We inspect castings and welded assemblies for outside customers, and our film bunker can no longer keep up. We need a shielded X-ray inspection cabinet with a powered manipulator inside, for radiographs and computed tomography, and will sell the same cabinet to others.

1. Volume: 12 a year.
2. Work: up to 100 kg, 500 mm diameter and 600 mm high. It is loaded from the front onto a turntable 700 to 900 mm above the floor, through a clear opening of at least 650 × 1,100 mm.
3. Fixed equipment: side-firing tube, 225 kV, 1,800 W, 124.5 mm diameter × 279 mm, 10.7 kg; detector 470 × 470 × 60 mm, 430 mm square active, 15 kg.
4. Focus to detector: at least 1,050 mm at the longest, adjustable under power by at least 250 mm.
5. Views: endless rotation, with the angle known to 0.02°; a level beam at every height of the work; views tilted by at least 40° either way; at least 500 mm of shift between tube and detector for the largest work.
6. Radiation: at most 1 µSv/h at 100 mm from any outer surface, at full power. The operator must see inside.
7. Loading door: powered, shut within 5 s, closing force at most 150 N. Two independent channels prevent X-rays while it is open. Anyone inside can stop the machine and get out without power.
8. All axes hold their load if power fails.
9. Size: at most 2,800 wide, 2,400 deep and 3,100 mm high, loading door in any position; 150 mm clear underneath for skates; lifted whole by a 10 t crane.
10. Connections: 400 V three-phase, 6 kW in all. Generator, cooler and controls stand apart. The tube's 28 mm cable has a moulded plug, cannot be cut, and bends to 150 mm radius; two coolant hoses go with it.
11. Maker: a special-machinery builder with machining, sheet-metal, welding and paint shops, and regular suppliers of castings, forgings, mouldings, extrusions, gears and shielding.

---

**What the work and the beam demand**

The platter's top is at 785 mm, so the tallest work reaches 1,385 mm. The level beam must cover that band. A 40° tilt over a 1,200 mm focus distance puts tube and detector 1,200 × sin 40° = 771 mm apart in height. The moving parts therefore need a tall room, and lead round that room makes up most of the machine's mass.

| Choice | Taken | Alternative, and why it loses |
|---|---|---|
| Getting the views | One C-arm carries tube and detector, lifts and tilts; the work stays upright | Tilting the work: 100 kg at 40° pulls sideways with 631 N, so every part needs a clamp. Two separate columns: each tilt needs coordinated lifts and a 281 mm change of spacing |
| Doors | Two opposed sliding leaves | One 840 mm hinged leaf: 1,977 + 840 = 2,817 mm deep, over the limit. One sliding leaf: 785 mm at 150 mm/s takes 5.2 s |
| Lift | Ball screw with counterweight | Screw alone: about 2.1 kN hangs on one nut, instead of 0.3 kN |
| Manipulator's footing | Steel bosses through the floor lead | Standing on the lead: it creeps, and the axes lose their level |

**A shield that bears no machine load**

A welded frame of steel tube, with posts and top rails 101.6 mm square, takes the machine's loads. Lead is 12 mm in front, rear, floor, roof and doors, and 16 mm in both side walls, the right one facing the level beam.

Adhesive alone should not hold the walls' lead. Steel inner skins clamp it to 20 ribs with M6 screws, each under a lead cap. The roof lead hangs on four screwed battens. Fourteen 25.4 mm bosses carry the manipulator's bed; lead collars and caps close the holes round them.

Cables and hoses enter through lead-lined hoods that hide the ports from straight rays. The high-voltage cable stays whole: inside it hangs in a bight of 150 mm radius, and its outside run ships coiled on two pegs.

**Closing the gap between two leaves**

A 0.09 kW gearmotor turns two pinions, of 32 and 28 teeth, between opposed racks. The left leaf travels 456 mm and the right 399 mm. This difference carries a lead-filled strip on the left leaf 66 mm over the right one. Lead also turns back along each leaf's foot and outer edge, behind the lead of the opening.

Each leaf hangs on two rollers. Counter rollers under the track stop it tipping, and an acetal shoe steadies its foot. A clutch slips at 5 N·m: 5/0.048 = 104 N on the left leaf and 5/0.042 = 119 N on the right.

Each leaf has a tongue switch with a lock and a separate coded switch. Without power the locks and the drive's tooth clutch release, so a push on the right leaf opens both.

**Six axes and their margins**

Moving masses are estimates: 213 kg on the lift, 51 kg on the detector slide, and 173 kg on the floor axes with full payload.

| Axis | Need | Motor and gearing give | Carried by |
|---|---|---|---|
| Lift, 1,500 mm | 0.3 kN out of balance, plus 0.4 kN at 1 m/s² | 3.18 N·m, 2:1 belt, 10 mm lead: 3.4 kN after losses | Two 30 mm shafts, four bushing units |
| Tilt, ±45° | Up to about 189 N·m (estimate, to be tested) | 2.39 N·m × 154, less worm losses: 230 N·m | Crossed-roller bearing, 295 mm outside |
| Stand-off, 300 mm | 51 × 9.81 × sin 45° = 354 N | 1.3 kN | Two size 30 rails |
| Floor, 1,100 and 500 mm | 173 N at 1 m/s² | 1.27 N·m, 10 mm lead: 700 N each | Two size 25 rails each |
| Turntable | About 3 N·m at 1 rad/s², plus friction | 1.27 N·m × 50, less losses: 38 N·m | Crossed-roller bearing, 50 mm bore |

Three steel plates make a counterweight of about 180 kg, on two duplex chains. Two angles tie the column's head to the rear wall. I estimate its first nodding frequency at 15 Hz or more, to be tested.

Moving the detector slide 300 mm changes the arm's moment by 51 × 9.81 × 0.3 = 150 N·m. A 17 kg weight at the tube end keeps that end the heavier, so the tilt gears always bear on one flank and their play stays out of the angle. The turntable's encoder sits on its spindle, after the worm, for the same reason.

**Pieces made twelve times a year**

Casting patterns would serve only 12 sets a year, so most pieces start as plate, sheet, tube or bar.

| Family | Material | Process and what it asks |
|---|---|---|
| Frame, column posts | S235 tube | Sawn and welded; clearance holes absorb weld scatter |
| Bed | S235 plate | Laser-cut, welded; rail seats and screw band ground afterwards |
| Outer skins | S235 sheet | Laser-cut; seams welded |
| Leaf trays, hoods, drive cover | DC01 sheet | Laser-cut and folded, inside radius one thickness |
| Carriage, saddle, beam, slide plates | Aluminium 6061-T6 | Milled; bearing and gearbox pilots in the carriage cut in one set-up |
| Detector arm | Aluminium 6061-T6 tube | Sawn, one mitre, welded |
| Turntable hub; spindle | S235; C45 | Turned; bearing seats cut with their reference diameters |
| Tilt gear, pinions | C45 | Turned and hobbed |
| Counterweight plates | S235 | Flame-cut and tapped |
| Shoes | Acetal | Milled |
| Lower door rail | Aluminium extrusion | Sawn |

Lead, lead glass, linear guides, ball screws, gearboxes, motors, encoders and safety switches are bought.

**Cables, assembly and service**

Three energy chains feed the saddle, the turntable and the lift carriage. Door cables run down the rear wall, under the floor and up the front.

The frame is welded and painted before it is lined. The manipulator is built outside, lowered through the open roof, bolted to the bosses and tied to the wall. Roof, hoods and doors follow. For service the tube draws forward out of two clamps; a stop and a pin restore its focus and aim. Fan and filter come off from inside, so no shielding is disturbed.

**Check against the brief**

| Need | Verdict |
|---|---|
| 12 a year | Met: none of our own metal pieces needs a casting pattern or die; the lead screw caps are bought cast |
| Work, opening, loading height | Opening met: 730 × 1,270 mm against 650 × 1,100 mm. Height met: 785 mm, within 700 to 900 mm. The 100 kg isn't shown yet: turntable bearing and spindle have to be worked out for work set down off centre |
| Tube and detector | Both fit: clamps bored 124.6 mm for the 124.5 mm tube, four M6 screws for the detector |
| Focus distance | Met: 900 to 1,200 mm, against 1,050 mm and 250 mm of travel |
| Rotation and angle | Endless rotation met, with no stop or cable on the platter; encoder step 360/2²⁰ = 0.0003°, total error to be tested |
| Level beam over the work | Met with the turntable centred: 785 to 1,385 mm lies within the lift's 600 to 2,100 mm |
| Tilt | Missed for tall work: the axis turns 45° either way, but at full tilt it cannot come down to the foot of the work; tilted views there are to be tested. Question to the buyer: may tall work be turned over to bring its foot into the tilted beam? If not, a taller, slimmer stand has to be worked out within the 900 mm loading height, and the inside buttons moved up, clear of work that then reaches 1,500 mm |
| Shift for the largest work | Met: 553 mm against 500 mm, at the longest focus distance, with 20 mm of room at each end |
| Radiation | Missed for tilted views until roof and floor lead are thickened, and for level views until the right wall's screw caps are; then to be tested by survey |
| View inside | Met: window of 195 × 395 mm, and camera |
| Door time | Met: 456/150 = 3.0 s, plus 1 s for starting, makes 4.0 s against 5 s |
| Closing force | 119 N at the clutch's nominal setting of 5 N·m, which leaves 26 % for scatter; 6 N·m would give 143 N, only 5 % under the limit. Scatter and the impact peak are to be tested. A start in 1 s takes 4.3 N·m, and the doors back off if the clutch slips, so starting is to be tested too |
| Interlocks, escape | Two channels, inside stop button and powerless release provided; push force to be tested |
| Holding without power | Met while the lift's belt is whole: spring-applied brakes on all six axes. They hold 5.0 kN against 0.3 kN on the lift, 493 against 189 N·m on the tilt and 1.9 kN against 354 N on the stand-off; the other three move level |
| Size | Met: 2,524 × 2,122 × 2,802 mm against 2,800 × 2,400 × 3,100 mm |
| Clearance underneath | Met: 180 mm against 150 mm |
| One crane lift | Mass met on an estimated 8.3 t against 10 t, thicker roof and floor lead included. With two lugs carrying at 30°, 47.0 kN over 635 mm² gives 74 MPa, against 235 MPa at yield; the lugs' welds and the 6.35 mm tube wall under them have to be worked out before release |
| Cable and hoses | Uncut cable met: its 50 mm plug passes the 108 mm port; bends are laid out at 150 mm, to be tested over the full lift and tilt |
| 400 V, 6 kW | Tube and motors total 5.0 kW; cooler and losses to be measured. If they exceed the 1.0 kW left, the controller must keep axes from running together |

The open points, none of which I can accept as it stands:

- Lift and tilt cannot use their full ranges together. At 45° the controller guarantees clearance at every table position only with the tilt axis above 1,410 or 1,515 mm, depending on direction. Lower views of tall work depend on where the table stands, and stay open until the buyer answers.
- The fixed collimator suits 900 mm. At 1,200 mm its beam is about 27 × 1,200/54.9 = 590 mm wide and passes the detector's edges. When tilted it can reach the 12 mm roof and floor lead, so the survey starts there. Wherever the beam can land, that lead and its screw caps must grow to at least the side walls' 16 mm, confirmed by a shielding calculation; this adds up to 0.3 t to the 8 t on the crane. Floor plate, boss collars and the detector slide's mast must lose the same 4 mm of height, and the roof, then 0.69 + 0.16 = 0.85 t, needs M16 eye bolts instead of M12. The right wall's screw caps are only 12 mm thick too. There the level beam is 27 × 1,622/54.9 = 798 mm wide, and the detector shades only 470 × 1,622/1,200 = 635 mm of it. Its edge meets a row of caps 383 mm from its middle, so these must also grow to 16 mm.
- The window equals 10 mm of lead, against 12 mm round it. It lies beside the beam, not in it, but scattered rays reach it. A shielding calculation must cover it and the 12 mm walls before release; if 10 mm is too little, the glass must be thicker.
- The lift's brake acts through the belt. If the belt breaks, only the 0.3 kN imbalance drives the arm down. Hands may be under it during loading, so the screw needs its own spring-applied brake: 2,100 × 0.010/2π = 3.3 N·m, plus reserve, holds the arm even without its counterweight. Its seat at the screw's head, between belt, chain and sprocket, has to be worked out.
- At 250 mm/s the lift screw turns at 1,500 rpm with up to 1,610 mm free. That is close to the usual safe limit for whirling, so top speed is to be tested, and lowered if the screw whirls.

**Thin lead overhead, tall work, and a brake behind a belt**

The model that follows has no thicker lead in roof, floor and the right wall's screw caps, no taller stand, no raised buttons and no brake on the lift's screw. The buyer's answer on tilted views is needed before the stand and the inner skin behind the buttons are made. Thicker lead, the shielding calculation, the screw brake and the sums for the lifting lugs' welds and tube wall hold up the release, since all of them protect people.

design.py (build123d, millimetres) builds the pieces and their assembly, and ends with product, the parts list, where each made piece names the folder of its shop programs. Part 1 of 8:

FILE: design.py
"""Shielded X-ray inspection cabinet: powered lead doors, a lifting and tilting C-arm, and a turntable on a cross slide."""

import functools
import math
from collections import namedtuple
from contextlib import contextmanager

from build123d import *


def grid(us, vs):
    return [(u, v) for u in us for v in vs]


def both(u, middle=0):
    return (middle - u, middle + u)


def row(count, pitch, middle=0):
    return [middle + (k - (count - 1) / 2) * pitch for k in range(count)]


def polar(r, angle):
    return (r * math.cos(math.radians(angle)), r * math.sin(math.radians(angle)))


def circle(d, count, start=0):
    return [polar(d / 2, start + 360 * k / count) for k in range(count)]


def spread(origins, pattern):
    return [(a + u, b + v) for a, b in origins for u, v in pattern]


def mirrored(half):
    """An outline that is symmetric about u = 0, from its right half."""
    return half + [(-u, v) for u, v in reversed(half)]


# ---- Stock thicknesses and standard threads
T2, T27, T3, T5, T6, T8, T10, T13, T16, T19, T25, T38 = 1.9, 2.66, 3.04, 4.76, 6.35, 7.94, 9.53, 12.7, 15.88, 19.05, 25.4, 38.1
PITCH = {3: 0.5, 4: 0.7, 5: 0.8, 6: 1, 8: 1.25, 10: 1.5, 12: 1.75, 20: 2.5}
CLEAR = {3: 3.4, 4: 4.5, 5: 5.5, 6: 6.6, 8: 9, 10: 11, 12: 13.5, 20: 22}
CAP_HEAD = {3: 5.5, 4: 7, 5: 8.5, 6: 10, 8: 13, 10: 16, 12: 18}
HEAD_ROOM = {3: 6.5, 4: 8, 5: 10, 6: 11, 8: 15, 10: 18, 12: 20}
HEX_KEY = {3: 2.5, 4: 3, 5: 4, 6: 5, 8: 6, 10: 8, 12: 10}
NUT = {6: (10, 5.2), 8: (13, 6.8), 12: (18, 10.8), 20: (30, 18)}
CLINCH_HOLE, CLINCH_BODY = {4: 5.4, 6: 8.7, 8: 10.5}, {4: (7.9, 2), 6: (11, 4), 8: (12.65, 5.5)}  # self-clinching nuts
WASHER = {6: (6.4, 12, 1.6), 8: (8.4, 16, 1.6), 10: (10.5, 20, 2), 12: (13, 24, 2.5)}  # ISO 7089
WIDE_WASHER = (24, 2)  # ISO 7093, M8
SINK = 2.24  # head of ISO 10642, in diameters
LEAD_IN, BORE_LEAD_IN = 0.5, 0.3
FLOAT = {8: 11.5, 10: 14, 12: 16}  # holes in which a part is shifted into line before its screws are tightened

# ---- Cabinet
WIDTH, DEPTH, HEIGHT = 2500, 1800, 2690
POST, POST_WALL, TUBE_R = 101.6, 6.35, 5
LEG_TOP, LEG_INSET, FOOT, ANCHOR_HOLE = 180, 74, 145, 18
BASE_W, BASE_H, BASE_WALL, BASE_PROUD = 127, 76.2, 4.8, 12
LUG_W, LUG_EYE_Z, LUG_R, LUG_HOLE, LUG_CLEAR = 122, 76, 36, 32, 25
MID_Y, DECK, EAVE = DEPTH / 2, LEG_TOP + BASE_H, HEIGHT - POST
BAY_X, BAY_Y, WALL_H = WIDTH / 2 - POST, MID_Y - POST, EAVE - DECK
BASE_X, BASE_Y = WIDTH / 2 + BASE_PROUD - BASE_W / 2, MID_Y + BASE_PROUD - BASE_W / 2
OPEN_X, SILL, OPEN_H = 365, 590, 1270
OPEN_Z = SILL + OPEN_H / 2
TRIM_W, TRIM_H, WIPER_L, WIPER_W, WIPER_H = 764, 1314, 720, 5, 7.5
WIPER_V = (OPEN_H + TRIM_H) / 4
RIB_D, RIB_W, RIB_WALL = 95.25, 50.8, 3
LEAD, SIDE_LEAD, STRIP_LEAD, SLIP = 12, 16, 10, 0.5  # linings, cover strips, and the play with which they are cut to fit
RIB_FACE = POST - RIB_D
SKIN_FACE = RIB_FACE - T3
CUT_X, CUT_V = OPEN_X + T2, OPEN_H / 2 + T2
JAMB_X, JAMB_V = CUT_X + LEAD, CUT_V + LEAD
ANCHOR_ROWS = {210: (470, 930, 1340, 1615), 480: (1540,), 735: (470, 930)}  # x of each floor beam, and y of the bosses on it that carry the manipulator
FLOOR_BEAMS, ANCHORS = [s * x for x in ANCHOR_ROWS for s in both(1)], [(x, y) for x, ys in ANCHOR_ROWS.items() for y in ys]
ANCHOR_D, ANCHOR_H, ANCHOR_LEAD_D, ANCHOR_RECESS, FLOOR_LAP = 25.4, T3 + LEAD + T13, 80, (27, 15.5), 100
FLOOR = DECK + T3 + LEAD + T10
CEILING = HEIGHT - RIB_W - LEAD - T2
ROOM_X, ROOM_Y = BAY_X - SIDE_LEAD, BAY_Y - LEAD
LINING_FOOT = DECK + T3 + LEAD
LINING_H = HEIGHT - 20 - LINING_FOOT  # the walls' lead rises past the roof's
ROOF_PLAY, ROOF_GAP, CORNICE_W, CORNICE_H, CORNER_W = 6, 3, 70, 60, 50  # the roof's lead hangs free, inside the walls and over the cornice
ROOF_X, ROOF_Y, CORNICE_TOP = ROOM_X - ROOF_PLAY, ROOM_Y - ROOF_PLAY, CEILING + T2 - ROOF_GAP
SKIN_TOP, CEILING_X, CEILING_Y = CORNICE_TOP - CORNICE_H - SLIP, ROOF_X - CORNICE_W, ROOF_Y - CORNICE_W
CORNER_SCREW, JAMB_RIB, STAY_X = (CORNER_W + STRIP_LEAD) / 2, JAMB_X + RIB_W / 2, 270
CORNER_RIB = ROOM_X - T2 - CORNER_SCREW
FRONT_RIBS, REAR_RIBS = (*both(JAMB_RIB), *both(800), *both(CORNER_RIB)), (*both(STAY_X), *both(690), *both(CORNER_RIB))
SIDE_RIBS, ROOF_RIBS = row(4, 466), row(5, 500)
WALL_SCREW_Z, WALL_CAP_D, WALL_CAP_RECESS = (400, 1150, 1920, 2450), 36, (15, 3.5)  # screws through skin and lead into each rib, under lead caps
FRONT_SCREWS = [(x, z) for x, z in grid(FRONT_RIBS, WALL_SCREW_Z) if abs(x) > JAMB_RIB or z > SILL + OPEN_H]
REAR_SCREWS = [(x, z) for x, z in grid(REAR_RIBS, WALL_SCREW_Z) if abs(x) > STAY_X or z < WALL_SCREW_Z[-1]]
SIDE_SCREWS = grid(SIDE_RIBS, WALL_SCREW_Z)
WALL_BOSS_D, WALL_BOSS_SEAT, STAY_SLEEVE_L, STAY_SLEEVE_HOLE = 23.812, 24, LEAD + T2 + STRIP_LEAD + SLIP, ANCHOR_D + 6
BATTEN_SCREWS, BATTEN_CAP_D, ROOF_PAD = row(4, 440), 50, 60
ROOF_EYES = grid((ROOF_RIBS[-1] - RIB_W / 2 - ROOF_PAD / 2,), both(500))  # M12 for the eye bolts that lift the roof
SEAM_Z, SEAM_W, SHEET_W = 1680, 92, 1480
ROOF_LAP, LUG_NOTCH, ROOF_SCREWS = 72, 132, grid((300, 900), both(MID_Y - POST / 2))
PORT_X, PORT_Z, PORT_D, PORT_WALL = 920, (650, 2250), 114.3, 3  # two vents below, two cable mazes above
PORT_HOLE, PORT_FLANGE, PORT_STUDS = 120, 180, grid(both(76), both(76))  # a sleeve has 3 of room all round in each layer, and hangs on its flange
LINING_STUD, LINING_STUD_L, FITTING_HOLE, FITTING_FOOT = 6, 18, 7.5, 3  # what hangs inside is nutted to clinch studs, whose heads lie flush on the lead's side of the skins
HOOD_W, HOOD_D, HOOD_H, HOOD_FLANGE, HOOD_TOP = 260, 180, 450, 28, 100
HOOD_STUDS, STUD_SHANK = grid(both(HOOD_W / 2 + HOOD_FLANGE / 2 + 2), (-40, 40 - HOOD_H)), 8
FAN, FAN_SCREWS = 120, grid(both(52.5), both(52.5))
BOX_W, BOX_H, BOX_D, BOX_Z, LID_D = 300, 340, 110, 1560, 24  # junction box on the rear wall
EARTH_POINT, LID_EARTH_POINT, LUG_T, LUG_L = (-125, 0), (-125, 110), 1, 20
BOX_SCREWS, LID_SCREWS, BOX_ENTRY = grid(both(125), both(145)) + [EARTH_POINT], both(110), (220, 36)
HV_PLUG_D, HV_PLUG_L, HV_PLUG_TOP, HV_CLIPS = 50, 400, 150, grid((0,), both(90))  # R28: its cone is 280 long
HV_D, COIL_R, COIL_Z, COIL_TURNS, PEG_D, PEG_L = 28, 460, 1405, 2.5, 25.4, 170  # the cable's run to the generator is shipped in a coil on two pegs
PEGS = grid(both(STAY_X), (COIL_Z + math.sqrt((COIL_R - (HV_D + PEG_D) / 2 - SLIP) ** 2 - STAY_X ** 2),))
COOLANT_AT, COOLANT_SCREWS, COOLANT_FLANGE_T, COOLANT_H = (-90, 60), grid(both(32), (0,)), 6.5, 60
DATA_AT, DATA_HOLE, DATA_SCREWS, DATA_L = (-40, 45), 24, [(-9.5, 12), (9.5, -12)], 30  # D-size cut-out in the junction box's side
SOCKET_U, SOCKET_CUT, SOCKET_SCREWS = both(70), (82, 35), grid(both(51.5), both(16))  # size 16 heavy-duty connectors
DOOR_CABLE_HOLE, DUCT_X, DUCT_D = (0, -20), 920, 25  # the door cable runs in the walls and under the floor
BOARD_L, BOARD_W, BOARD_AT, BOARD_HOLES, BOARD_RISE = 110, 70, (0, -85), grid(both(50), both(30)), 10
BOARD_TERMINALS = row(3, 14)  # along both short edges
STRIP_V, STRIP_SCREWS, STANDOFF_HOLE = 55, grid(both(110), (0,)), 4.2  # terminal strip
STANDOFFS = spread([BOARD_AT], BOARD_HOLES) + spread([(0, STRIP_V)], STRIP_SCREWS)

# ---- Doors, drawn open
LEAF_FACE, LEAF_FOOT, LEAF_H = -70, 552, 1458
MODULE, PINION_TEETH, PINION_W, LEFT_PINION_TEETH, LEFT_PINION_W, BACKLASH = 3, 28, 25.4, 32, 22, 0.2
RIGHT_TRAVEL = 399
LEFT_TRAVEL = RIGHT_TRAVEL * LEFT_PINION_TEETH / PINION_TEETH  # its larger pinion takes the left leaf's strip 66 over the right leaf
LEFT_LEAF, RIGHT_LEAF = (-876, -459), (402, 815)  # shut, they stand 6 apart behind the overlap strip
LEFT_W, RIGHT_W = (b - a for a, b in (LEFT_LEAF, RIGHT_LEAF))
LEAF_X = (sum(LEFT_LEAF) / 2, sum(RIGHT_LEAF) / 2)
LEAF_RIB, LEAF_RIB_W, LEAF_RIB_L, EDGE_LEAD_L, LEAF_RIB_Z = 31.75, 19.05, 1340, 1342, LEAF_FOOT + 8
OUTER_RIB_IN, INNER_RIB_IN = 21, 2 * T27 + LEAD + 4 + LEAF_RIB_W / 2  # shut, the screws in the one lie behind the wall's lead, and those in the other behind the strip's
BACK_SCREWS, HEAD_RIB_L, HANGER_PAD_W = row(6, 250, LEAF_RIB_L / 2), 300, 64
LEAF_T, DOOR_GAP = 2 * T27 + LEAF_RIB + LEAD, 3
LEAF_BACK = LEAF_FACE + LEAF_T
TRIM_BACK = LEAF_BACK + DOOR_GAP + T5  # the reveal's lead stands proud of the wall, up to the trim
RETURN_Y = -3  # each leaf's lead turns back to here along its foot and its outer edge, and so hooks 10 behind the reveal's; at the head it laps by 14 gaps
PUSH_AT, PUSH_W, PUSH_H = (RIGHT_W / 2 - 110, OPEN_Z - LEAF_FOOT - LEAF_H / 2), 100, 200  # a non-slip pad in the right leaf's back, for the flat of a hand
INLAY_T, COVER_PANE_LAP = 2.5, 10  # pad and cover pane lie flush, so that the backs pass the jambs with nothing to catch a finger
LEAF_TOP, LEAF_Z = LEAF_FOOT + LEAF_H, LEAF_FOOT + LEAF_H / 2
LAP_FROM, LAP_W, LAP_DROP, LAP_TOP = -542, 155, 2, 1912
CAP_POST, CAP_POST_L, CAP_POSTS = 11.112, 20, both(68)  # in the strip's four corners, for the screws of its lead caps
NOTCH_W, NOTCH_Z = 71, (1902, 1950)  # in the right leaf's meeting edge
HEAD_SLOT_Z, HEAD_PLAY, HEAD_LET_IN = (NOTCH_Z[0], LAP_TOP + LEAD + 2), 2, 2 * T27 + LEAD  # the strip's cap is let into the left leaf, and enters the right one
WINDOW_X, WINDOW_Z, FRAME_W, FRAME_H, FRAME_R, PANE_W, PANE_H = -706, 1229, 297, 496, 10, 195, 395
GLASS_W, GLASS_H, GLASS_T, GLASS_R, GASKET_T, REBATE = 225, 425, 40, 10, 5, 9  # the foam gasket is squeezed by a third
WINDOW_IN_LEAF = (LEAF_X[0] - WINDOW_X, WINDOW_Z - LEAF_Z)
WINDOW_SCREWS = grid(both(133), row(3, 232))
TRACK_Y, GUIDE_Y, GUIDE_Z, BRACKET_X, FRONT_SEAM = -45, -42, 508, 923, 500
GUIDE_W, GUIDE_R, GUIDE_L, GUIDE_BORE = 30, 3, 1848, 7  # the lower rail is a T-slot profile 30 x 30, slot 8
SLOT_MOUTH, SLOT_LIP, SLOT_W, SLOT_WALL, SLOT_FLOOR = 8.2, 2.2, 16.5, 2.6, 6
BRACKET_W, BRACKET_H, BOSS_W, BOSS_H, BRACKET_SCREWS, BRACKET_SLOT = 50, 128, 31.75, 50.8, grid((0,), both(42)), 6
BOSS_AXIS = SKIN_FACE - T10 - GUIDE_Y
SOCKET_PLAY, SOCKET_DEPTH = 0.2, 18  # round the rail's end, in each boss
SHOE_L, SHOE_X, SHOE_SCREWS, SHOE_SCREW_Y = 60, (-678, 601), both(17), -54
HEADER_Z, HEADER_H = 1930, 418
COVER_X, COVER_D, COVER_FOOT, COVER_TOP, COVER_FLANGE = 1217, 145, 1926, 2323, 27
COVER_SCREW_Z, COVER_SCREWS = 2338, row(9, 293.5)
COVER_LIP, SCANNER_AT, SCANNER, SCANNER_SCREWS, SCANNER_SLOT = 52, (980, -120), (140, 33, 85), both(55), (70, 14)  # the cover's floor, and the door scanner on it
END_SCREW_X, END_SCREWS = 1232, row(3, 175, (COVER_FOOT + COVER_TOP) / 2)
DOOR_BOX_AT, TEST_SCREW_AT = (1173, 1927), (1222, 1912)  # the screw is the frame's point for an earth tester
TRACK_L, TRACK_H, TRACK_SCREWS, SPACER_D = 1720, 38.1, row(8, 240), 25.4
COUNTER_D, COUNTER_W, COUNTER_GAP, COUNTER_HOLE = 19, 11, 0.3, 8.1  # counter rollers under the track keep a leaf from tipping or lifting
TRACK_Z = LEAF_TOP + 3 + COUNTER_D + TRACK_H / 2
COUNTER_Z = TRACK_Z - TRACK_H / 2 - COUNTER_GAP - COUNTER_D / 2
ROLLER_D, STUD_HOLE, DOOR_BUFFER_L = 60, 12.1, 20
ROLLER_Z = TRACK_Z + TRACK_H / 2 + ROLLER_D / 2
HANGER_W, HANGER_SCREW_Z, HANGER_SCREWS, HANGER_SPAN = 60, LEAF_TOP - 32, both(16), 300
HANGERS_SHUT = [T25 / 2 + DOOR_BUFFER_L + HANGER_W / 2 + u for u in (0, HANGER_SPAN)]  # the inner hangers touch the middle stop's buffers
PINION_R, LEFT_PINION_R = MODULE * PINION_TEETH / 2, MODULE * LEFT_PINION_TEETH / 2
RACK_H, RACK_W, RACK_PAST, RACK_SCREW_V, RACK_BLOCK_T = 44.45, 19.05, 40, -24, 31.75
DOOR_PINION_Z, RACK_FACE = 2196, LEAF_FACE - T10 - T3
DOOR_DRIVE_SCREWS = grid((-75, 30), (-74, 92))
DOOR_STOP_PAST, DOOR_STOP_Z, DOOR_STOP_L = HANGERS_SHUT[1] + HANGER_W / 2 + 2 + DOOR_BUFFER_L + T25 / 2, 2088, 92
DOOR_STOPS = (-LEFT_TRAVEL - DOOR_STOP_PAST, 0, RIGHT_TRAVEL + DOOR_STOP_PAST)
STRIKER_Z, STRIKER_H, STRIKER_REACH, STRIKER_SCREWS = 2186, 76, 125, grid(both(14), (0,))  # on each outer hanger, above the rollers
ACTUATOR_Y, ACTUATOR_V, ACTUATOR_SCREWS, TONGUE_L, TAG_T = -18, 19, grid((0,), both(11)), 44, 10  # a tongue and a coded tag on each striker
STRIKER_SHUT = HANGERS_SHUT[1] + STRIKER_REACH
TONGUE_SWITCH, TONGUE_IN, TONGUE_SCREWS, TONGUE_SEAT = (140, 36, 36), 18, grid((-55, 25), (0,)), 25  # each locks its leaf within 2 of shut
TONGUE_SWITCH_AT = (STRIKER_SHUT - TONGUE_L + TONGUE_IN - TONGUE_SWITCH[0] / 2, STRIKER_Z - ACTUATOR_V)
SWITCH_H, SWITCH_SEAT, INTERLOCKS = 26, 7, grid(both(STRIKER_SHUT - TAG_T - 23), (STRIKER_Z + ACTUATOR_V,))  # the coded switches read their tags across 7
CURTAIN_X, CURTAIN_W, CURTAIN_L = OPEN_X + 45, 30, 1300  # light curtain behind the jambs
CURTAIN_STUDS = grid((0,), both(CURTAIN_L / 2 + 12))

# ---- Bought drive parts, to their catalogue sizes
Guide = namedtuple("Guide", "size rail_w rail_h pitch screw seat block_w block_l height gap holes thread")
GUIDE_25 = Guide(25, 23, 22, 60, 6, 13, 48, 84, 40, 5.5, 35, 8)
GUIDE_30 = Guide(30, 28, 26, 80, 8, 14, 60, 97.4, 45, 6, 40, 10)
RoundGuide = namedtuple("RoundGuide", "d axis foot_w foot_t pitch foot_holes block height depth holes thread")
ROUND_30 = RoundGuide(30, 37, 60, 7, 200, 42, 70, 70, 50, 50, 18)  # supported shaft and open ball-bushing units, size SBR30
BallNut = namedtuple("BallNut", "d lead body length flange flange_t flats pcd screw")
NUT_16, NUT_25, NUT_32 = BallNut(16, 5, 28, 50, 48, 10, 40, 38, 5), BallNut(25, 10, 40, 85, 62, 12, 48, 51, 6), BallNut(32, 10, 50, 90, 80, 14, 62, 65, 8)
Housing = namedtuple("Housing", "nut width length top under holes screw")
SLIDE_HOUSING = Housing(NUT_16, 52, 50, 23, 20, grid(both(20), (-24, -42)), 5)
FLOOR_HOUSING = Housing(NUT_25, 64, 52, 28.2, 26, grid(both(25), (-26, -43)), 6)
LIFT_HOUSING = Housing(NUT_32, 84, 60, 50, 33, grid(both(32), (-30, -49)), 8)
Support = namedtuple("Support", "journal width length axis height holes screw")
FIXED_20, FLOATING_20 = Support(20, 88, 35, 34, 60, grid(both(35), (8, 27)), 8), Support(20, 88, 26, 34, 60, grid(both(35), (13,)), 8)
FLOATING_15, FLOATING_8 = Support(15, 70, 20, 28, 48, grid(both(27), (10,)), 6), Support(8, 60, 20, 22, 39, grid(both(23), (10,)), 6)
Motor = namedtuple("Motor", "flange length pilot pcd screw shaft reach")
SERVO_400, SERVO_750, SERVO_1000 = Motor(60, 120, 50, 70, 5, 14, 30), Motor(80, 143, 70, 90, 6, 19, 35), Motor(80, 185, 70, 90, 6, 19, 35)
STEPPER = Motor(57, 120, 38.1, 66.67, 4, 8, 24)  # NEMA 23
MOTOR_EAR = 8
Worm = namedtuple("Worm", "centres width half pilot pcd screw flange ratio motor")
TABLE_WORM, TILT_WORM, DOOR_WORM = Worm(40, 78, 50, 60, 75, 6, 85, 50, SERVO_400), Worm(50, 92, 58, 70, 85, 8, 100, 40, SERVO_750), Worm(40, 78, 50, 60, 75, 6, 70, 40, None)
OUT_D, OUT_KEY = 25, 8  # gearbox output shafts, with keys to DIN 6885
SENSOR, SENSOR_SCREWS, SENSOR_SEAT = (32, 20, 17), grid(both(9), (0,)), 9
SENSOR_GAP, TRIP = 2.5, 2  # to its target, which it sees this far past the axis's range
TERMINAL_BOX, TERMINAL_SCREWS = (80, 90, 58), grid((0,), both(35))
CARRIAGE_BOX, CARRIAGE_BOX_SCREWS = (120, 200, 58), grid(both(45), (-85, -10))
CARRIER_W, CARRIER_H, CARRIER_R, CARRIER_END, CARRIER_SEAT, CARRIER_SCREWS = 48, 25, 75, (-20, 70), 4, grid((-6,), both(10))  # energy chain, 38 x 17 inside
PIN_D, PIN_L, PIN_PROUD, PIN_HOLE = 6, 12, 4, 11  # one rail of each pair is pushed against three pins, and the other is set parallel to it
CLIP_BORE, CLIP_SCREWS = 50, grid(both(38), (0,))
OVERRUN, BUFFER_T, NIP = 5, 12, 0.2  # a clamped bearing stands proud of its seat by the nip

# ---- Floor slides
BED_FOOT = DECK + ANCHOR_H
BED = BED_FOOT + T13
BED_X, BED_FRONT, BED_WAIST, BED_NECK_X, BED_REAR = 775, 350, 1230, 525, 1680
BED_NOTCH = (STAY_X + WALL_CAP_D / 2 + 10, 20)  # in bed and column feet, to pass the rear wall's caps as they are lowered
HOIST_LUG, BED_LUGS, HEAD_LUG_X = (64, 27, 25, 22), grid(both(752), (560,)), 300  # width, height and radius of the eye, and its hole for a 1.5 t shackle
BED_WINDOW = ((-240, 115), (1395, 1545))  # the tilt drive dips into it when the carriage runs onto its buffers
Y_TRAVEL, Y_MID, Y_RAILS, Y_RAIL_HOLES, Y_BLOCKS = 1100, 700, both(300, 700), 24, both(110)
DRIVE_BAND_W, DRIVE_BAND_X, DRIVE_BAND_DEPTH = 114, (-740, 600), 0.4  # the Y drive stands on a band of the bed, which is ground in one setting with the rail seats and the screw seat
DRIVE_BAND = BED - DRIVE_BAND_DEPTH
Y_AXIS = DRIVE_BAND + FIXED_20.axis  # screw and floating support stay under the detector when the lift is on its buffers
SCREW_SEAT_W, SCREW_SEAT_L, SCREW_SEAT_H = 82.55, 30, Y_AXIS - FLOATING_15.axis - BED
RAIL_OVER_SCREW = FIXED_20.axis + FLOOR_HOUSING.top - GUIDE_25.height
SEAT_W, SEAT_STOCK, SEAT_H = 50.8, 34.925, 34.5
X_TRAVEL, X_MID, X_RAILS, X_RAIL_HOLES, X_BLOCKS = 500, 670, both(130), 13, both(95)
RAIL_END, X_RAIL_END = 20, 40
SADDLE = BED + SEAT_H + GUIDE_25.height
Y_HOUSING = FLOOR_HOUSING._replace(top=SADDLE - Y_AXIS)
SADDLE_X, CHANNEL_X, SADDLE_FRONT, SADDLE_REAR, SADDLE_BOX_AT = 150, 105, 240, 1130, (-56, 1080)
CHANNEL = T38 - RAIL_OVER_SCREW
NUT_AHEAD = 25  # from the middle of a floor carriage to its nut's flange, toward the motor
BRACKET_FOOT, BRACKET_L, BRACKET_WALL, BRACKET_FOOT_SCREWS = 6.5, 52, 10, grid(both(35), (-22, -42))
FLOOR_SENSOR_SIDE = FLOOR_HOUSING.width / 2 + SENSOR_GAP + SENSOR[1] / 2
CARRIER_OUT, CARRIER_FOOT, CARRIER_BRACKET_W, CARRIER_FOOT_SCREWS = 28, 36, 50, grid((-24,), both(16))  # a chain's middle lies this far past its bracket's riser
CARRIER_RISE = BED + 2 * CARRIER_R - SADDLE - CHANNEL
Y_CARRIER_AT, X_CARRIER_V = (48, SADDLE_REAR + CARRIER_OUT), 46
SHELF_Y, SHELF_W, SHELF_WALL, SHELF_SCREWS, SHELF_SCREW_Z = (370, 1110), 65, 30, row(4, 220, 740), SADDLE + 21  # carries the X chain beside the saddle
BED_CLIP_AT, TABLE_CLIP_AT, BED_EARTH_POINT = (420, Y_CARRIER_AT[1]), (76, 100), (410, 1270)
Y_PINS, X_PINS = row(3, 660), row(3, 360, X_MID)

# ---- Turntable
TABLE_Y, PLATTER_D, PLATTER_T, PLATTER_TOP = 650, 400, 22, 785
TABLE_BASE, TABLE_BASE_W = SADDLE + T38 + GUIDE_25.height, 320
BASE_REBATE = (BUFFER_T, 8)  # under the base's front edge, which passes over the motor bracket for the buffer's whole stroke
STAND_D, STAND_Z, STAND_T, PILLAR_D, PILLARS = 330, 660, 19, 34.925, circle(270, 4)
PILLAR_L = STAND_Z - TABLE_BASE - T16
HUB_D, HUB_H, RETAINER_T, HUB_SCREWS = 104, 66, 10, circle(92, 6, 15)
RACE_BORE, RACE_D, RACE_W, SEAL_D, SEAL_W = 50, 80, 13, 75, 8  # crossed-roller bearing RB5013
SPINDLE_HEAD, SPINDLE_PILOT, SPINDLE_TAIL, TAIL_KEY = 60, 20, 18, (6, 40)
HUB_TOP = STAND_Z + STAND_T + HUB_H
HEAD_H = PLATTER_TOP - PLATTER_T - HUB_TOP
KEY_Z, ENCODER_H = STAND_Z - TABLE_WORM.width / 2 - HUB_TOP, 30
TAIL_END = KEY_Z - TABLE_WORM.width / 2 - ENCODER_H
PLATTER_SCREWS, FIXTURE_HOLES = circle(42, 4, 45), circle(160, 4) + circle(320, 8)
TABLE_MOTOR_ANGLE = -45

# ---- Column
SEAT_Y, LIFT_RAIL_X, LIFT_RAIL_Z, LIFT_RAIL_L = 1490, 322, 1350, 1880
LIFT_RAIL_SCREWS = grid(row(10, ROUND_30.pitch), both(ROUND_30.foot_holes / 2))  # along the rail and across it
TILT_Z, LIFT_LOW, LIFT_TRAVEL = 1172, 600, 1500
COLUMN_X, COLUMN_W, COLUMN_D, COLUMN_TOP = 386, 76.2, 152.4, 2335
LIFT_SEAT_W, LIFT_SEAT_T, LIFT_SEAT_L = 95.25, 18.6, 1960
COLUMN_FOOT = BED + T16
COLUMN_AT = (COLUMN_X - COLUMN_W / 2, SEAT_Y + LIFT_SEAT_T + COLUMN_D / 2)
CAP_T = 15.5  # ground square to the rail seats after welding
COLUMN_L, COLUMN_BACK = COLUMN_TOP - CAP_T - COLUMN_FOOT, SEAT_Y + LIFT_SEAT_T + COLUMN_D
COLUMN_FOOT_SCREWS, COLUMN_DOWEL, DOWEL_D, CAP_SCREWS_AT = grid(both(65), (-130, 50)), (0, -136), 12, grid((0,), both(50))
STAY_ANGLE, STAY_W, STAY_RISE, STAY_SCREWS = (63.5, 88.9), 90, 60, grid((48,), both(25))  # two angles tie the column's head to the rear wall
STAY_Y, STAY_Z = DEPTH - POST - STAY_SLEEVE_L, COLUMN_TOP + T16 + STAY_RISE
PANEL_W, PANEL_Z, TIE_PLATE_Z, TIE_STRIP_X, TIE_STRIP_W = 700, (1080, 2310), (320, 490), -74, 36
SCALE_W, SCALE_X, CLAMP_H, CLAMP_Z, CLAMP_SCREWS = 31.75, -376, 48, row(12, 158, 1391), grid((0,), both(13))
COLUMN_BOX_Z, TAPE_W, TAPE_T, TAPE_GAP = 1828, 10, 1.7, 1
LIFT_PINS, LIFT_CARRIER_X, LIFT_CARRIER_Z, LIFT_CARRIER_V = row(3, 880), 424, 1300, -56
LIFT_CARRIER_Y = SEAT_Y - ROUND_30.height - T25, SEAT_Y - ROUND_30.height - T25 + CARRIER_H + 2 * CARRIER_R  # the seats of its moving and its fixed end
LIFT_BLOCK_V, LIFT_PIN_SIDE = 110, (ROUND_30.foot_w + PIN_D) / 2
LIFT_SENSOR_X = LIFT_RAIL_X + ROUND_30.block / 2 + SENSOR_GAP + SENSOR[1] / 2
LIFT_SENSOR_Z = both(LIFT_TRAVEL / 2 + LIFT_BLOCK_V + ROUND_30.block / 2 + TRIP, LIFT_RAIL_Z)
LIFT_SCREW_AT, SHELF_Z, LIFT_MOTOR_X = (140, 1470), 540, -8.8  # a 480 belt sets the motor's place
FLANGE_UNIT, FIXED_FLANGE_T, FLOATING_FLANGE_T, UNIT_PILOT, UNIT_SCREWS = 79, 27, 14, 63, circle(80, 4, 45)  # FK25 and FF25
FIXED_PILOT_L, FLOATING_PILOT_L, LIFT_NUT_RISE = 30, 10, 32
PULLEY_TEETH, BELT_PITCH, BELT_W, PULLEY_Z = (24, 48), 5, 15, COLUMN_TOP + 57
MOTOR_PLATE_SCREWS, MOTOR_CABLE_AT = grid(both(56), both(30)), (-110, 1560)
CHAIN_X, CHAIN_PITCH, CHAIN_ROW, SPROCKET_TEETH, SPROCKET_Z, SPROCKET_HUB = 215, 12.7, 13.92, 30, 2500, 44
SPROCKET_R = CHAIN_PITCH / 2 / math.sin(math.pi / SPROCKET_TEETH)
WEIGHT_Y, WEIGHT_TOP, WEIGHT_X, WEIGHT_H, WEIGHT_CORE_X = 1597, 1633, 303, 350, 255
SPROCKET_Y = WEIGHT_Y - SPROCKET_R
WEIGHT_TIES, TIE_LOBE_U, TIE_LOBE_D = grid(both(165), (-35, -270)), (70, 58), (64, 56)
WEIGHT_SHOE_X, WEIGHT_SHOE_V, UPPER_SHOE_SCREWS, LOWER_SHOE_SCREWS = 268, (-335, -65), grid((0,), (-92, -154)), grid((0,), (-260, -318))
WEIGHT_NOTCH, WEIGHT_SIDE_PLAY = (-232, -187), 1.7  # the notch shows the shoe's wear; the play, each way along and across the slot, takes up the welded column's scatter
TRIM_WEIGHTS, TRIM_SCREWS, TRIM_WEIGHT = grid(both(190), (-104,)), grid((0,), both(23)), (31.75, 72, T19)
WEIGHT_GUIDE_W, WEIGHT_GUIDE_L = 25.4, 1900
ANCHOR_THREAD, ANCHOR_IN, ANCHOR_PIN, END_LINKS, CHAIN_PIN = 94, 30, 162, 8, 4.45
ANCHOR_HEAD_D, ANCHOR_HEAD_V, ANCHOR_SPIGOT = 22.225, 63, 16  # the weight hangs on two headed bolts M10, each screwed up tight into a chain link block
ANCHOR_RELIEF = (7.7, 3.15)  # undercut of the spigot's thread
LINK_BLOCK, LINK_PIN_V, LINK_SLOT = (T25, T16, 82), 76, (4.6, 13)
FRONT_ANCHOR_V = 11  # the tip of the carriage's anchor bolts, above the tilt axis

# ---- Lift carriage and tilt; u to the right and v up from the tilt axis
CARRIAGE_Y = SEAT_Y - ROUND_30.height
CARRIAGE_X, CARRIAGE_TOP, CARRIAGE_FOOT, CARRIAGE_HEEL, EAR_X, EAR_FOOT = 364, 178, -180, -152, (262, 312), -245
LEDGE_U, LEDGE_V, LEDGE_NOTCH, LEDGE_NOTCH_V = -80, 158, (-308, -213), 146  # left of the mast the top edge is lower; the grease lines go down through its notch
LEDGE_STRIP, LEDGE_SCREWS = (-340, -105), (-322, -195, -122)
MANIFOLD_U, MANIFOLD, MANIFOLD_SCREWS, MANIFOLD_SEAT = -254, (78, 24, 20), grid(both(24), (0,)), 14
CLEAT_AT, CLEAT_STEM, CLEAT_HEAD, CLEAT_GROOVE = (-337, 151), (25, -6, 12), (-17, 28, 22), (4.6, 4, 7.5)  # from its screw
CARRIAGE_TIE_AT = (-150, 141)
LIFT_BLOCKS, LIFT_NUT_V = grid(both(LIFT_RAIL_X), both(LIFT_BLOCK_V)), 165
RING_BORE, RING_SPLIT, RING_D, RING_W, RING_SUNK = 160, 228, 295, 35, 3  # crossed-roller bearing RU228
RING_SCREWS, INNER_RING_HOLES = circle(270, 12, 15), circle(184, 12, 15)
GEAR_SCREWS = [(u, v) for u, v in INNER_RING_HOLES if abs(v) < 70]  # the eight that lie well inside the beam's height
GEAR_TEETH, GEAR_W, GEAR_BOSS, GEAR_PILOT, GEAR_BORE = 108, 30, 3, 120, 100
PINION_ANGLE = -80
PINION_AT = polar(MODULE * (GEAR_TEETH + PINION_TEETH) / 2, PINION_ANGLE)
TILT_PINION_RISE = 57.5  # from the gearbox's face
TILT_RANGE, TILT_SENSOR_ANGLE, STOP_R, STOP_ANGLE, STOP_D, STOP_L, PAD_D = 45, 48, 195, 57, 25.4, 60, 36  # trips near 46, stops near 48
TILT_STOPS, TILT_SENSOR_R = [polar(STOP_R, a) for a in both(STOP_ANGLE)], STOP_R + STOP_D / 2 + SENSOR_GAP + SENSOR[1] / 2
CHAIN_BLOCK_W, CHAIN_BLOCK_H, CHAIN_BLOCK_SCREWS = 57.15, 31.75, both(18)
CHAIN_BLOCK_V = FRONT_ANCHOR_V + ANCHOR_IN - CHAIN_BLOCK_H / 2
CARRIAGE_BOX_AT, READ_HEAD_SCREWS, CARRIER_ARM_SCREWS = (295, 66), both(12), both(38, 310)
TILT_CABLE_V = 54  # the tilt motor's cable crosses the back between chain block and nut housing, and stays above the screw's lower support
LIFT_BUFFER_AT, LIFT_BUFFER_H = grid(both(sum(EAR_X) / 2), (CARRIAGE_Y - T25 / 2,)), 55  # the ears meet them just past the limit sensor

# ---- C-arm
GEAR_Y = CARRIAGE_Y - T25 + RING_SUNK - RING_W
BEAM_Y = GEAR_Y - GEAR_BOSS - GEAR_W
BEAM_LEFT, BEAM_RIGHT, BEAM_V = -745, 515, 100
BIAS_L, BIAS_T, BIAS_SCREWS = 215, 50.8, grid(both(65), both(50))
BIAS_U = BEAM_LEFT + BIAS_L / 2
SLIDE_Y = BEAM_Y - T38
SLIDE_LEFT, SLIDE_RIGHT, SLIDE_V = -368, 404, 148
SLIDE_SCREWS = grid([s * u for s in both(1) for u in (130, 170, 237, 308, 344)], both(80))
SPARE_BEAM_HOLES, SPARE_SLIDE_HOLE = grid((-400,), both(80)), [(-349, 41)]
SLIDE_RAIL_U, SLIDE_RAIL_V, SLIDE_RAIL_HOLES, SLIDE_RAIL_END = 18, both(130), 10, 24
STANDOFF_TRAVEL, SLIDE_BLOCKS, SLIDE_SENSORS = 300, grid((45, 345), SLIDE_RAIL_V), [(-300, 41), (24, 41)]
FLAG_AT, FLAG_D, FLAG_L = (12, 41), 25.4, GUIDE_30.height - SENSOR[2] - SENSOR_GAP  # passes over both sensors
SCREW_BLOCK_U, SCREW_BLOCK_L, SCREW_BLOCK_R = -430, 20, 32  # a round-topped web between two ears
EAR_V, EAR_L, EAR_H, SCREW_BLOCK_SCREWS = (42, 77), 48, 19, both(60)
SLIDE_AXIS = T25 + FLOATING_8.axis
SLIDE_NUT_U, SLIDE_FLOATING_U, STEPPER_U = -35, 32, SCREW_BLOCK_U - SCREW_BLOCK_L - 60
STEPPER_FOOT_SCREWS = grid(both(30), (-22, -42))
DETECTOR_SLIDE_Y = SLIDE_Y - T25 - GUIDE_30.height
MAST_LEFT, MAST_RIGHT, MAST_TOP, SLED_RIGHT, SLED_FOOT = -45, 60, 505, 410, -190
MAST_HOLES, TAG_AT, TAG_SCREWS = [(-26, 489), (-14, 440)], (24, 196), grid(both(9), (0,))
ARM_FOOT_LEFT, ARM_FOOT_V, SLED_CLIP_AT = -40, 167, (250, 145)
ARM_BOLTS, ARM_SCREWS = grid((2, 388), SLIDE_RAIL_V), grid((5, 56), both(60))
ARM_H, ARM_W, ARM_FROM, ARM_END_Y = 152.4, 76.2, 125, 560
ARM_Y = DETECTOR_SLIDE_Y - T16 - T19 - ARM_W / 2
TUBE_X, TUBE_FRONT, TUBE_D, TUBE_L, FOCUS_Y = -492, 700, 124.5, 279, 750
COLLAR_D, COLLAR_Y, COLLAR_BACK, TUBE_NOSE_R = 190, (795, 900), 100, 16
LOBE_U, LOBE_D, LOBE_V = 32, 150, 27  # each collar swells toward the detector, up to a step
COLLAR_FOOT, COLLAR_SCREWS, COLLAR_SLIT, PINCH_U, PINCH_V, PINCH_ROOM = -62, (-51, -30), 7, -83, 22, 9  # foot, slit and pinch screw lie toward the cradle
CRADLE_X, CRADLE_FRONT = TUBE_X - COLLAR_BACK, 780
CRADLE_L = TUBE_FRONT + TUBE_L - CRADLE_FRONT
TUBE_PIN_AT, TUBE_PIN_L, TUBE_STOP_SCREWS = (-48, 0), 16, both(15)
CHEEK = [(-420, BEAM_Y), (-420, 1290), (-586, 800), (-586, CRADLE_FRONT), (-640, CRADLE_FRONT), (BEAM_LEFT, 1150), (BEAM_LEFT, BEAM_Y)]
CHEEK_SCREWS_U, CRADLE_SCREWS_Y, STRUT_AT, STRUT_D = row(3, 130, -590), row(3, 75, CRADLE_FRONT + 90), (-505, 1180), 22.225
DETECTOR, DETECTOR_T, DETECTOR_X, DETECTOR_SCREWS = 470, 60, TUBE_X + 1200, grid(both(200), both(200))
ARM_X = DETECTOR_X + DETECTOR_T + T10 + ARM_W / 2
HV_CLIP_AT, BEAM_CLIP_AT, ARM_EARTH_POINT, TUBE_EARTH_POINT, SLIDE_PINS = (-715, 1192), (462, 0), (-660, 1262), (0, -44), row(3, 320, SLIDE_RAIL_U)
CAMERA_AT, CAMERA_TIES = (-540, 1835), grid(both(14, -609), (1825,))
LAMP_Z, BUTTON_X, BUTTON_Z, WARNING_Z = 2520, both(55, OPEN_X + 175), 1450, 1950  # the tallest work passes under the buttons
CAMERA_STUDS, LAMP_STUDS, BUTTON_STUDS, WARNING_STUDS = grid((-17, 3), (30,)), grid(both(200), (30,)), [(-22, -48), (22, 48)], circle(104, 3, 90)

STEEL, SHEET, C45, STAINLESS = "mild steel S235", "steel DC01", "steel C45", "stainless steel 304"
ALUMINIUM, ACETAL = "aluminium 6061-T6", "acetal (POM)"
BLUE, WHITE, GREY, BLACK = "#0f6cc8 paint", "#e9e9e7 paint", "#7c7c7c paint", "#141414 paint"
BRIGHT, ZINC, DARK_STEEL = "aluminium", "zinc steel", "blackened steel"


# ---- Features that many pieces share; each works inside the open BuildPart
WAYS = {"+X": (1, 0, 0), "-X": (-1, 0, 0), "+Y": (0, 1, 0), "-Y": (0, -1, 0), "+Z": (0, 0, 1), "-Z": (0, 0, -1)}
CUT = Mode.SUBTRACT
DOWN, UP = (Align.CENTER, Align.CENTER, Align.MAX), (Align.CENTER, Align.CENTER, Align.MIN)


def mouths(spots, way, level):
    """Places on the face at that level which looks along way; a spot gives the other two coordinates, in their order."""
    k = "XYZ".index(way[1])
    return [Plane((*spot[:k], level, *spot[k:]), z_dir=WAYS[way]).location for spot in spots]


def block(xs, ys, zs, mode=Mode.ADD):
    with Locations((min(xs), min(ys), min(zs))):
        Box(*(abs(b - a) for a, b in (xs, ys, zs)), align=Align.MIN, mode=mode)


def rod(d, span, at=(0, 0), axis="Z", mode=Mode.ADD):
    with Locations(*mouths([at], "+" + axis, min(span))):
        Cylinder(d / 2, abs(span[1] - span[0]), align=UP, mode=mode)


def prism(points, span, r=0, mode=Mode.ADD):
    with BuildSketch(Plane.XY.offset(span[0])) as outline:
        Polygon(*points, align=None)
        if r:
            fillet(outline.vertices(), r)
    extrude(outline.sketch, span[1] - span[0], dir=(0, 0, 1), mode=mode)


def pad(xs, ys, span, r=0, mode=Mode.ADD):
    prism([(xs[0], ys[0]), (xs[1], ys[0]), (xs[1], ys[1]), (xs[0], ys[1])], span, r, mode)


def turned(profile, mode=Mode.ADD):
    with BuildSketch(Plane.XZ) as half:
        Polygon(*profile, align=None)
    revolve(half.sketch, Axis.Z, mode=mode)


def slots(spots, d, length, t, turn=0):
    with BuildSketch() as cut:
        with Locations(*spots):
            SlotCenterToCenter(length, d, rotation=turn)
    extrude(cut.sketch, t, mode=CUT)


def through(spots, d):
    with Locations(*spots):
        Hole(d / 2)


def drill(spots, d, way, level, depth):
    with Locations(*mouths(spots, way, level)):
        Cylinder(d / 2, depth, align=DOWN, mode=CUT)


def blind_thread(spots, size, way, level, depth):
    core, run_out = size - PITCH[size], depth + 3 * PITCH[size]
    drill(spots, size, way, level, depth)
    drill(spots, round(core + 0.001, 1), way, level, run_out)


def counterbore(spots, size, way, level, depth):
    drill(spots, HEAD_ROOM[size], way, level, depth)


def countersink(spots, size, way, level):
    with Locations(*mouths(spots, way, level)):
        Cone(size / 2, SINK * size / 2, (SINK - 1) * size / 2, align=DOWN, mode=CUT)


def lead_in(spots, d, way, level):
    with Locations(*mouths(spots, way, level)):
        Cone(d / 2, d / 2 + BORE_LEAD_IN, BORE_LEAD_IN, align=DOWN, mode=CUT)


def hexagon(flats, span, mode=Mode.ADD):
    prism(circle(flats / math.cos(math.pi / 6), 6), span, mode=mode)


Section = namedtuple("Section", "w h wall r")
POST_TUBE, BASE_TUBE, BEAM_TUBE = Section(POST, POST, POST_WALL, TUBE_R), Section(BASE_W, BASE_H, BASE_WALL, 8), Section(BASE_H, BASE_H, BASE_WALL, TUBE_R)
RIB_TUBE, ROOF_TUBE, LEAF_TUBE = Section(RIB_W, RIB_D, RIB_WALL, TUBE_R), Section(RIB_W, RIB_W, RIB_WALL, TUBE_R), Section(LEAF_RIB_W, LEAF_RIB, RIB_WALL, 4)
COLUMN_TUBE, ARM_TUBE = Section(COLUMN_W, COLUMN_D, POST_WALL, 8), Section(ARM_W, ARM_H, POST_WALL, TUBE_R)

def box_tube(section, span, mitres=(0, 0)):
    """Hollow section along z; a mitred end is longer on the +x side."""
    w, h, wall, r = section
    with BuildSketch(Plane.XY.offset(span[0] - w * mitres[0])) as face:
        RectangleRounded(w, h, r)
        if r > wall:
            RectangleRounded(w - 2 * wall, h - 2 * wall, r - wall, mode=CUT)
        else:
            Rectangle(w - 2 * wall, h - 2 * wall, mode=CUT)
    extrude(face.sketch, span[1] - span[0] + w * sum(mitres))
    for end, side, mitre in zip(span, (1, -1), mitres):
        if mitre:
            split(bisect_by=Plane((0, 0, end), z_dir=(1, 0, side)))


def folded(path, t, span, plane=Plane.XY):
    """Sheet folded square along its middle line, with an inside radius of one thickness."""
    points = [Vector(p) for p in path]
    normals = [Vector(0, 0, 1).cross((b - a).normalized()) * (t / 2) for a, b in zip(points, points[1:])]
    shifts = [normals[0], *(a + b for a, b in zip(normals, normals[1:])), normals[-1]]
    with BuildSketch(plane.offset(span[0])) as profile:
        Polygon(*[p + s for p, s in zip(points, shifts)], *[p - s for p, s in zip(points[::-1], shifts[::-1])], align=None)
        for k in range(1, len(points) - 1):
            turn = math.copysign(1, normals[k - 1].cross(normals[k]).Z)
            for side, r in ((turn, t), (-turn, 2 * t)):
                fillet(profile.vertices().sort_by_distance(points[k] + shifts[k] * side)[0], r)
    extrude(profile.sketch, span[1] - span[0], dir=plane.z_dir)


def tray(w, h, depth, t):
    """A floor on z = 0 with four walls folded up."""
    for plane, a, b in ((Plane.XZ, w, h), (Plane.YZ, h, w)):
        folded([((t - a) / 2, depth), ((t - a) / 2, t / 2), ((a - t) / 2, t / 2), ((a - t) / 2, depth)], t, both(b / 2 - 2 * t), plane)


def spur_teeth(teeth, span):
    """Involute teeth of 20 degrees, one of them on +x."""
    pitch_r = MODULE * teeth / 2
    base_r, root_r, tip_r = pitch_r * math.cos(math.radians(20)), pitch_r - 1.25 * MODULE, pitch_r + MODULE
    unrolled = lambda r: math.tan(math.acos(base_r / r)) - math.acos(base_r / r)
    half = lambda r: math.degrees((math.pi * MODULE - BACKLASH) / 4 / pitch_r + unrolled(pitch_r) - unrolled(max(r, base_r)))
    low = max(root_r, base_r)
    flank, step = [low, (2 * low + tip_r) / 3, tip_r], 360 / teeth
    with BuildSketch(Plane.XY.offset(span[0])) as wheel:
        with BuildLine():
            edges = []
            for a in (k * step for k in range(teeth)):
                for side in both(1):
                    edges.append(Edge.make_three_point_arc(*(polar(r, a + side * half(r)) for r in flank)))
                    if low > root_r:
                        edges.append(Edge.make_line(polar(root_r, a + side * half(low)), polar(low, a + side * half(low))))
                edges.append(Edge.make_line(*(polar(tip_r, b) for b in both(half(tip_r), a))))
                edges.append(Edge.make_line(polar(root_r, a + half(low)), polar(root_r, a + step - half(low))))
            add(edges)
        make_face()
    extrude(wheel.sketch, span[1] - span[0], dir=(0, 0, 1))


PIECES, MAKERS = {}, {}


def listed(name, entry):
    def keep(function):
        PIECES[name], MAKERS[name] = entry, functools.cache(function)
        return MAKERS[name]
    return keep


def made(name, material, finish, **more):
    return listed(name, {"folder": name.lower().replace(" ", "_"), "material": material, "finish": finish, **more})


def bought(name, sold_as, finish="steel", material="steel", **more):
    return listed(name, {"bought": sold_as, "finish": finish, "material": material, **more})


def threads(spots, size, way, level, depth, male=False, pitch=None):
    ends = [(list(place.position), list((place * Pos(0, 0, -depth)).position)) for place in mouths(spots, way, level)]
    return [{"male": male, "d": size, "pitch": pitch or PITCH[size], "from": a, "to": b} for a, b in ends]


# ==== Cabinet: a welded tube frame, clad outside in steel and lined inside with lead and steel

@made("Foot", STEEL, WHITE)
def make_foot():
    with BuildPart() as part:
        pad((-POST / 2 - 2, FOOT - POST / 2), (-POST / 2 - 2, FOOT - POST / 2), (0, T13), 6)
        through([(FOOT - POST / 2 - 22,) * 2], ANCHOR_HOLE)  # M16 floor anchor
        through([(0, 0)], 16)  # vents the leg
    return part.part


@made("Leg", STEEL, WHITE)
def make_leg():
    with BuildPart() as part:
        box_tube(POST_TUBE, (0, LEG_TOP - T13))
    return part.part


@made("Base front rail", STEEL, BLUE)
def make_base_front_rail():
    with BuildPart() as part:
        box_tube(BASE_TUBE, both(BASE_X), (1, 1))
        drill(grid((0,), both(DUCT_X)), DUCT_D, "+Y", BASE_H / 2, BASE_WALL)
        drill(grid((0,), both(DUCT_X)), DUCT_D, "-X", -BASE_W / 2, BASE_WALL)
    return part.part


@made("Base side rail", STEEL, BLUE)
def make_base_side_rail():
    with BuildPart() as part:
        box_tube(BASE_TUBE, both(BASE_Y), (1, 1))
    return part.part


@made("Floor beam", STEEL, BLUE)
def make_floor_beam():
    with BuildPart() as part:
        box_tube(BEAM_TUBE, both(BASE_Y - BASE_W / 2))
    return part.part


@made("Floor boss", STEEL, BLUE)
def make_floor_boss():  # stands on a floor beam and carries the bed, clear of the lead; all are ground level after welding
    with BuildPart() as part:
        rod(ANCHOR_D, (0, ANCHOR_H))
        blind_thread([(0, 0)], 12, "+Z", ANCHOR_H, 18)
    return part.part


def front_post(side):
    with BuildPart() as part:
        box_tube(POST_TUBE, (0, WALL_H))
        spots = [(COVER_SCREWS[-1], COVER_SCREW_Z), *grid((END_SCREW_X,), END_SCREWS)]
        drill([(side * (x - BAY_X - POST / 2), z - DECK) for x, z in spots], 6, "-Y", -POST / 2, POST_WALL)
        if side > 0:
            drill([(TEST_SCREW_AT[0] - BAY_X - POST / 2, TEST_SCREW_AT[1] - DECK)], 6, "-Y", -POST / 2, POST_WALL)
            drill(spread([(DOOR_BOX_AT[0] - BAY_X - POST / 2, DOOR_BOX_AT[1] - DECK)], TERMINAL_SCREWS), 5, "-Y", -POST / 2, POST_WALL)
    return part.part


@made("Left front post", STEEL, BLUE)
def make_left_front_post():
    return front_post(-1)


@made("Right front post", STEEL, BLUE)
def make_right_front_post():
    return front_post(1)


@made("Rear post", STEEL, BLUE)
def make_rear_post():
    with BuildPart() as part:
        box_tube(POST_TUBE, (0, WALL_H))
    return part.part


@made("Top front rail", STEEL, BLUE)
def make_top_front_rail():
    with BuildPart() as part:
        box_tube(POST_TUBE, both(BAY_X + POST / 2), (1, 1))
        drill([(0, s * x) for x, y in ROOF_SCREWS if y > 0 for s in both(1)], 6, "+Y", POST / 2, POST_WALL)
    return part.part


@made("Top side rail", STEEL, BLUE)
def make_top_side_rail():
    with BuildPart() as part:
        box_tube(POST_TUBE, both(BAY_Y + POST / 2), (1, 1))
    return part.part


def eye_plate(w, eye, r, hole):
    with BuildPart() as part:
        reach = math.hypot(w / 2, eye)
        u, v = polar(r, math.degrees(math.acos(r / reach) - math.atan2(eye, w / 2)))
        prism(mirrored([(w / 2, 0), (u, eye + v)]), both(T16 / 2))
        rod(2 * r, both(T16 / 2), (0, eye))
        through([(0, eye)], hole)
    return part.part


@made("Lifting lug", STEEL, "#d2d0cb paint")
def make_lifting_lug():
    return eye_plate(LUG_W, LUG_EYE_Z, LUG_R, LUG_HOLE)


@made("Hoist lug", STEEL, GREY)
def make_hoist_lug():  # two on the bed and two on the column's head; the manipulator hangs level between them, on a four-leg chain with shorteners
    return eye_plate(*HOIST_LUG)


@made("Corner web", STEEL, BLUE)
def make_corner_web():  # stands in a mitre of the top frame, and leads a lug's load into the post
    with BuildPart() as part:
        block(both(56), (0, POST - 2 * POST_WALL - 0.2), both(T10 / 2))
    return part.part


def wall_rib(screw_heights):
    box_tube(RIB_TUBE, (0, WALL_H))
    drill([(0, z - DECK) for z in screw_heights], 6, "+Y", RIB_D / 2, RIB_WALL)


@made("Wall rib", STEEL, WHITE)
def make_wall_rib():
    with BuildPart() as part:
        wall_rib(WALL_SCREW_Z)
    return part.part


@made("Stay rib", STEEL, WHITE)
def make_stay_rib():
    with BuildPart() as part:
        wall_rib(WALL_SCREW_Z[:-1])
        drill([(0, STAY_Z - DECK)], WALL_BOSS_SEAT, "+Y", RIB_D / 2, RIB_D)
    return part.part


@made("Wall boss", STEEL, WHITE)
def make_wall_boss():  # passes through both walls of a stay rib, and is welded and dressed flush with them
    with BuildPart() as part:
        rod(WALL_BOSS_D, (-RIB_D, 0))
        blind_thread([(0, 0)], 12, "+Z", 0, 24)
    return part.part


@made("Cable peg", STEEL, WHITE)
def make_cable_peg():
    with BuildPart() as part:
        rod(PEG_D, (0, PEG_L))
    return part.part


@made("Peg guard", STEEL, WHITE)
def make_peg_guard():  # keeps the coil on its peg
    with BuildPart() as part:
        pad(both(20), (-20, 3 * HV_D), (0, T6), 15)
    return part.part


@made("Lintel", STEEL, WHITE)
def make_lintel():
    with BuildPart() as part:
        box_tube(RIB_TUBE, both(JAMB_X))
    return part.part


@made("Roof rib", STEEL, WHITE)
def make_roof_rib():
    with BuildPart() as part:
        box_tube(ROOF_TUBE, both(ROOF_Y))
        drill(grid((0,), BATTEN_SCREWS), 6, "+Y", RIB_W / 2, RIB_WALL)
    return part.part


@made("Roof pad", STEEL, WHITE)
def make_roof_pad():  # takes an eye bolt while the roof is lifted
    with BuildPart() as part:
        block(both(ROOF_PAD / 2), both(ROOF_PAD / 2), (0, T16))
        through([(0, 0)], 12)
    return part.part
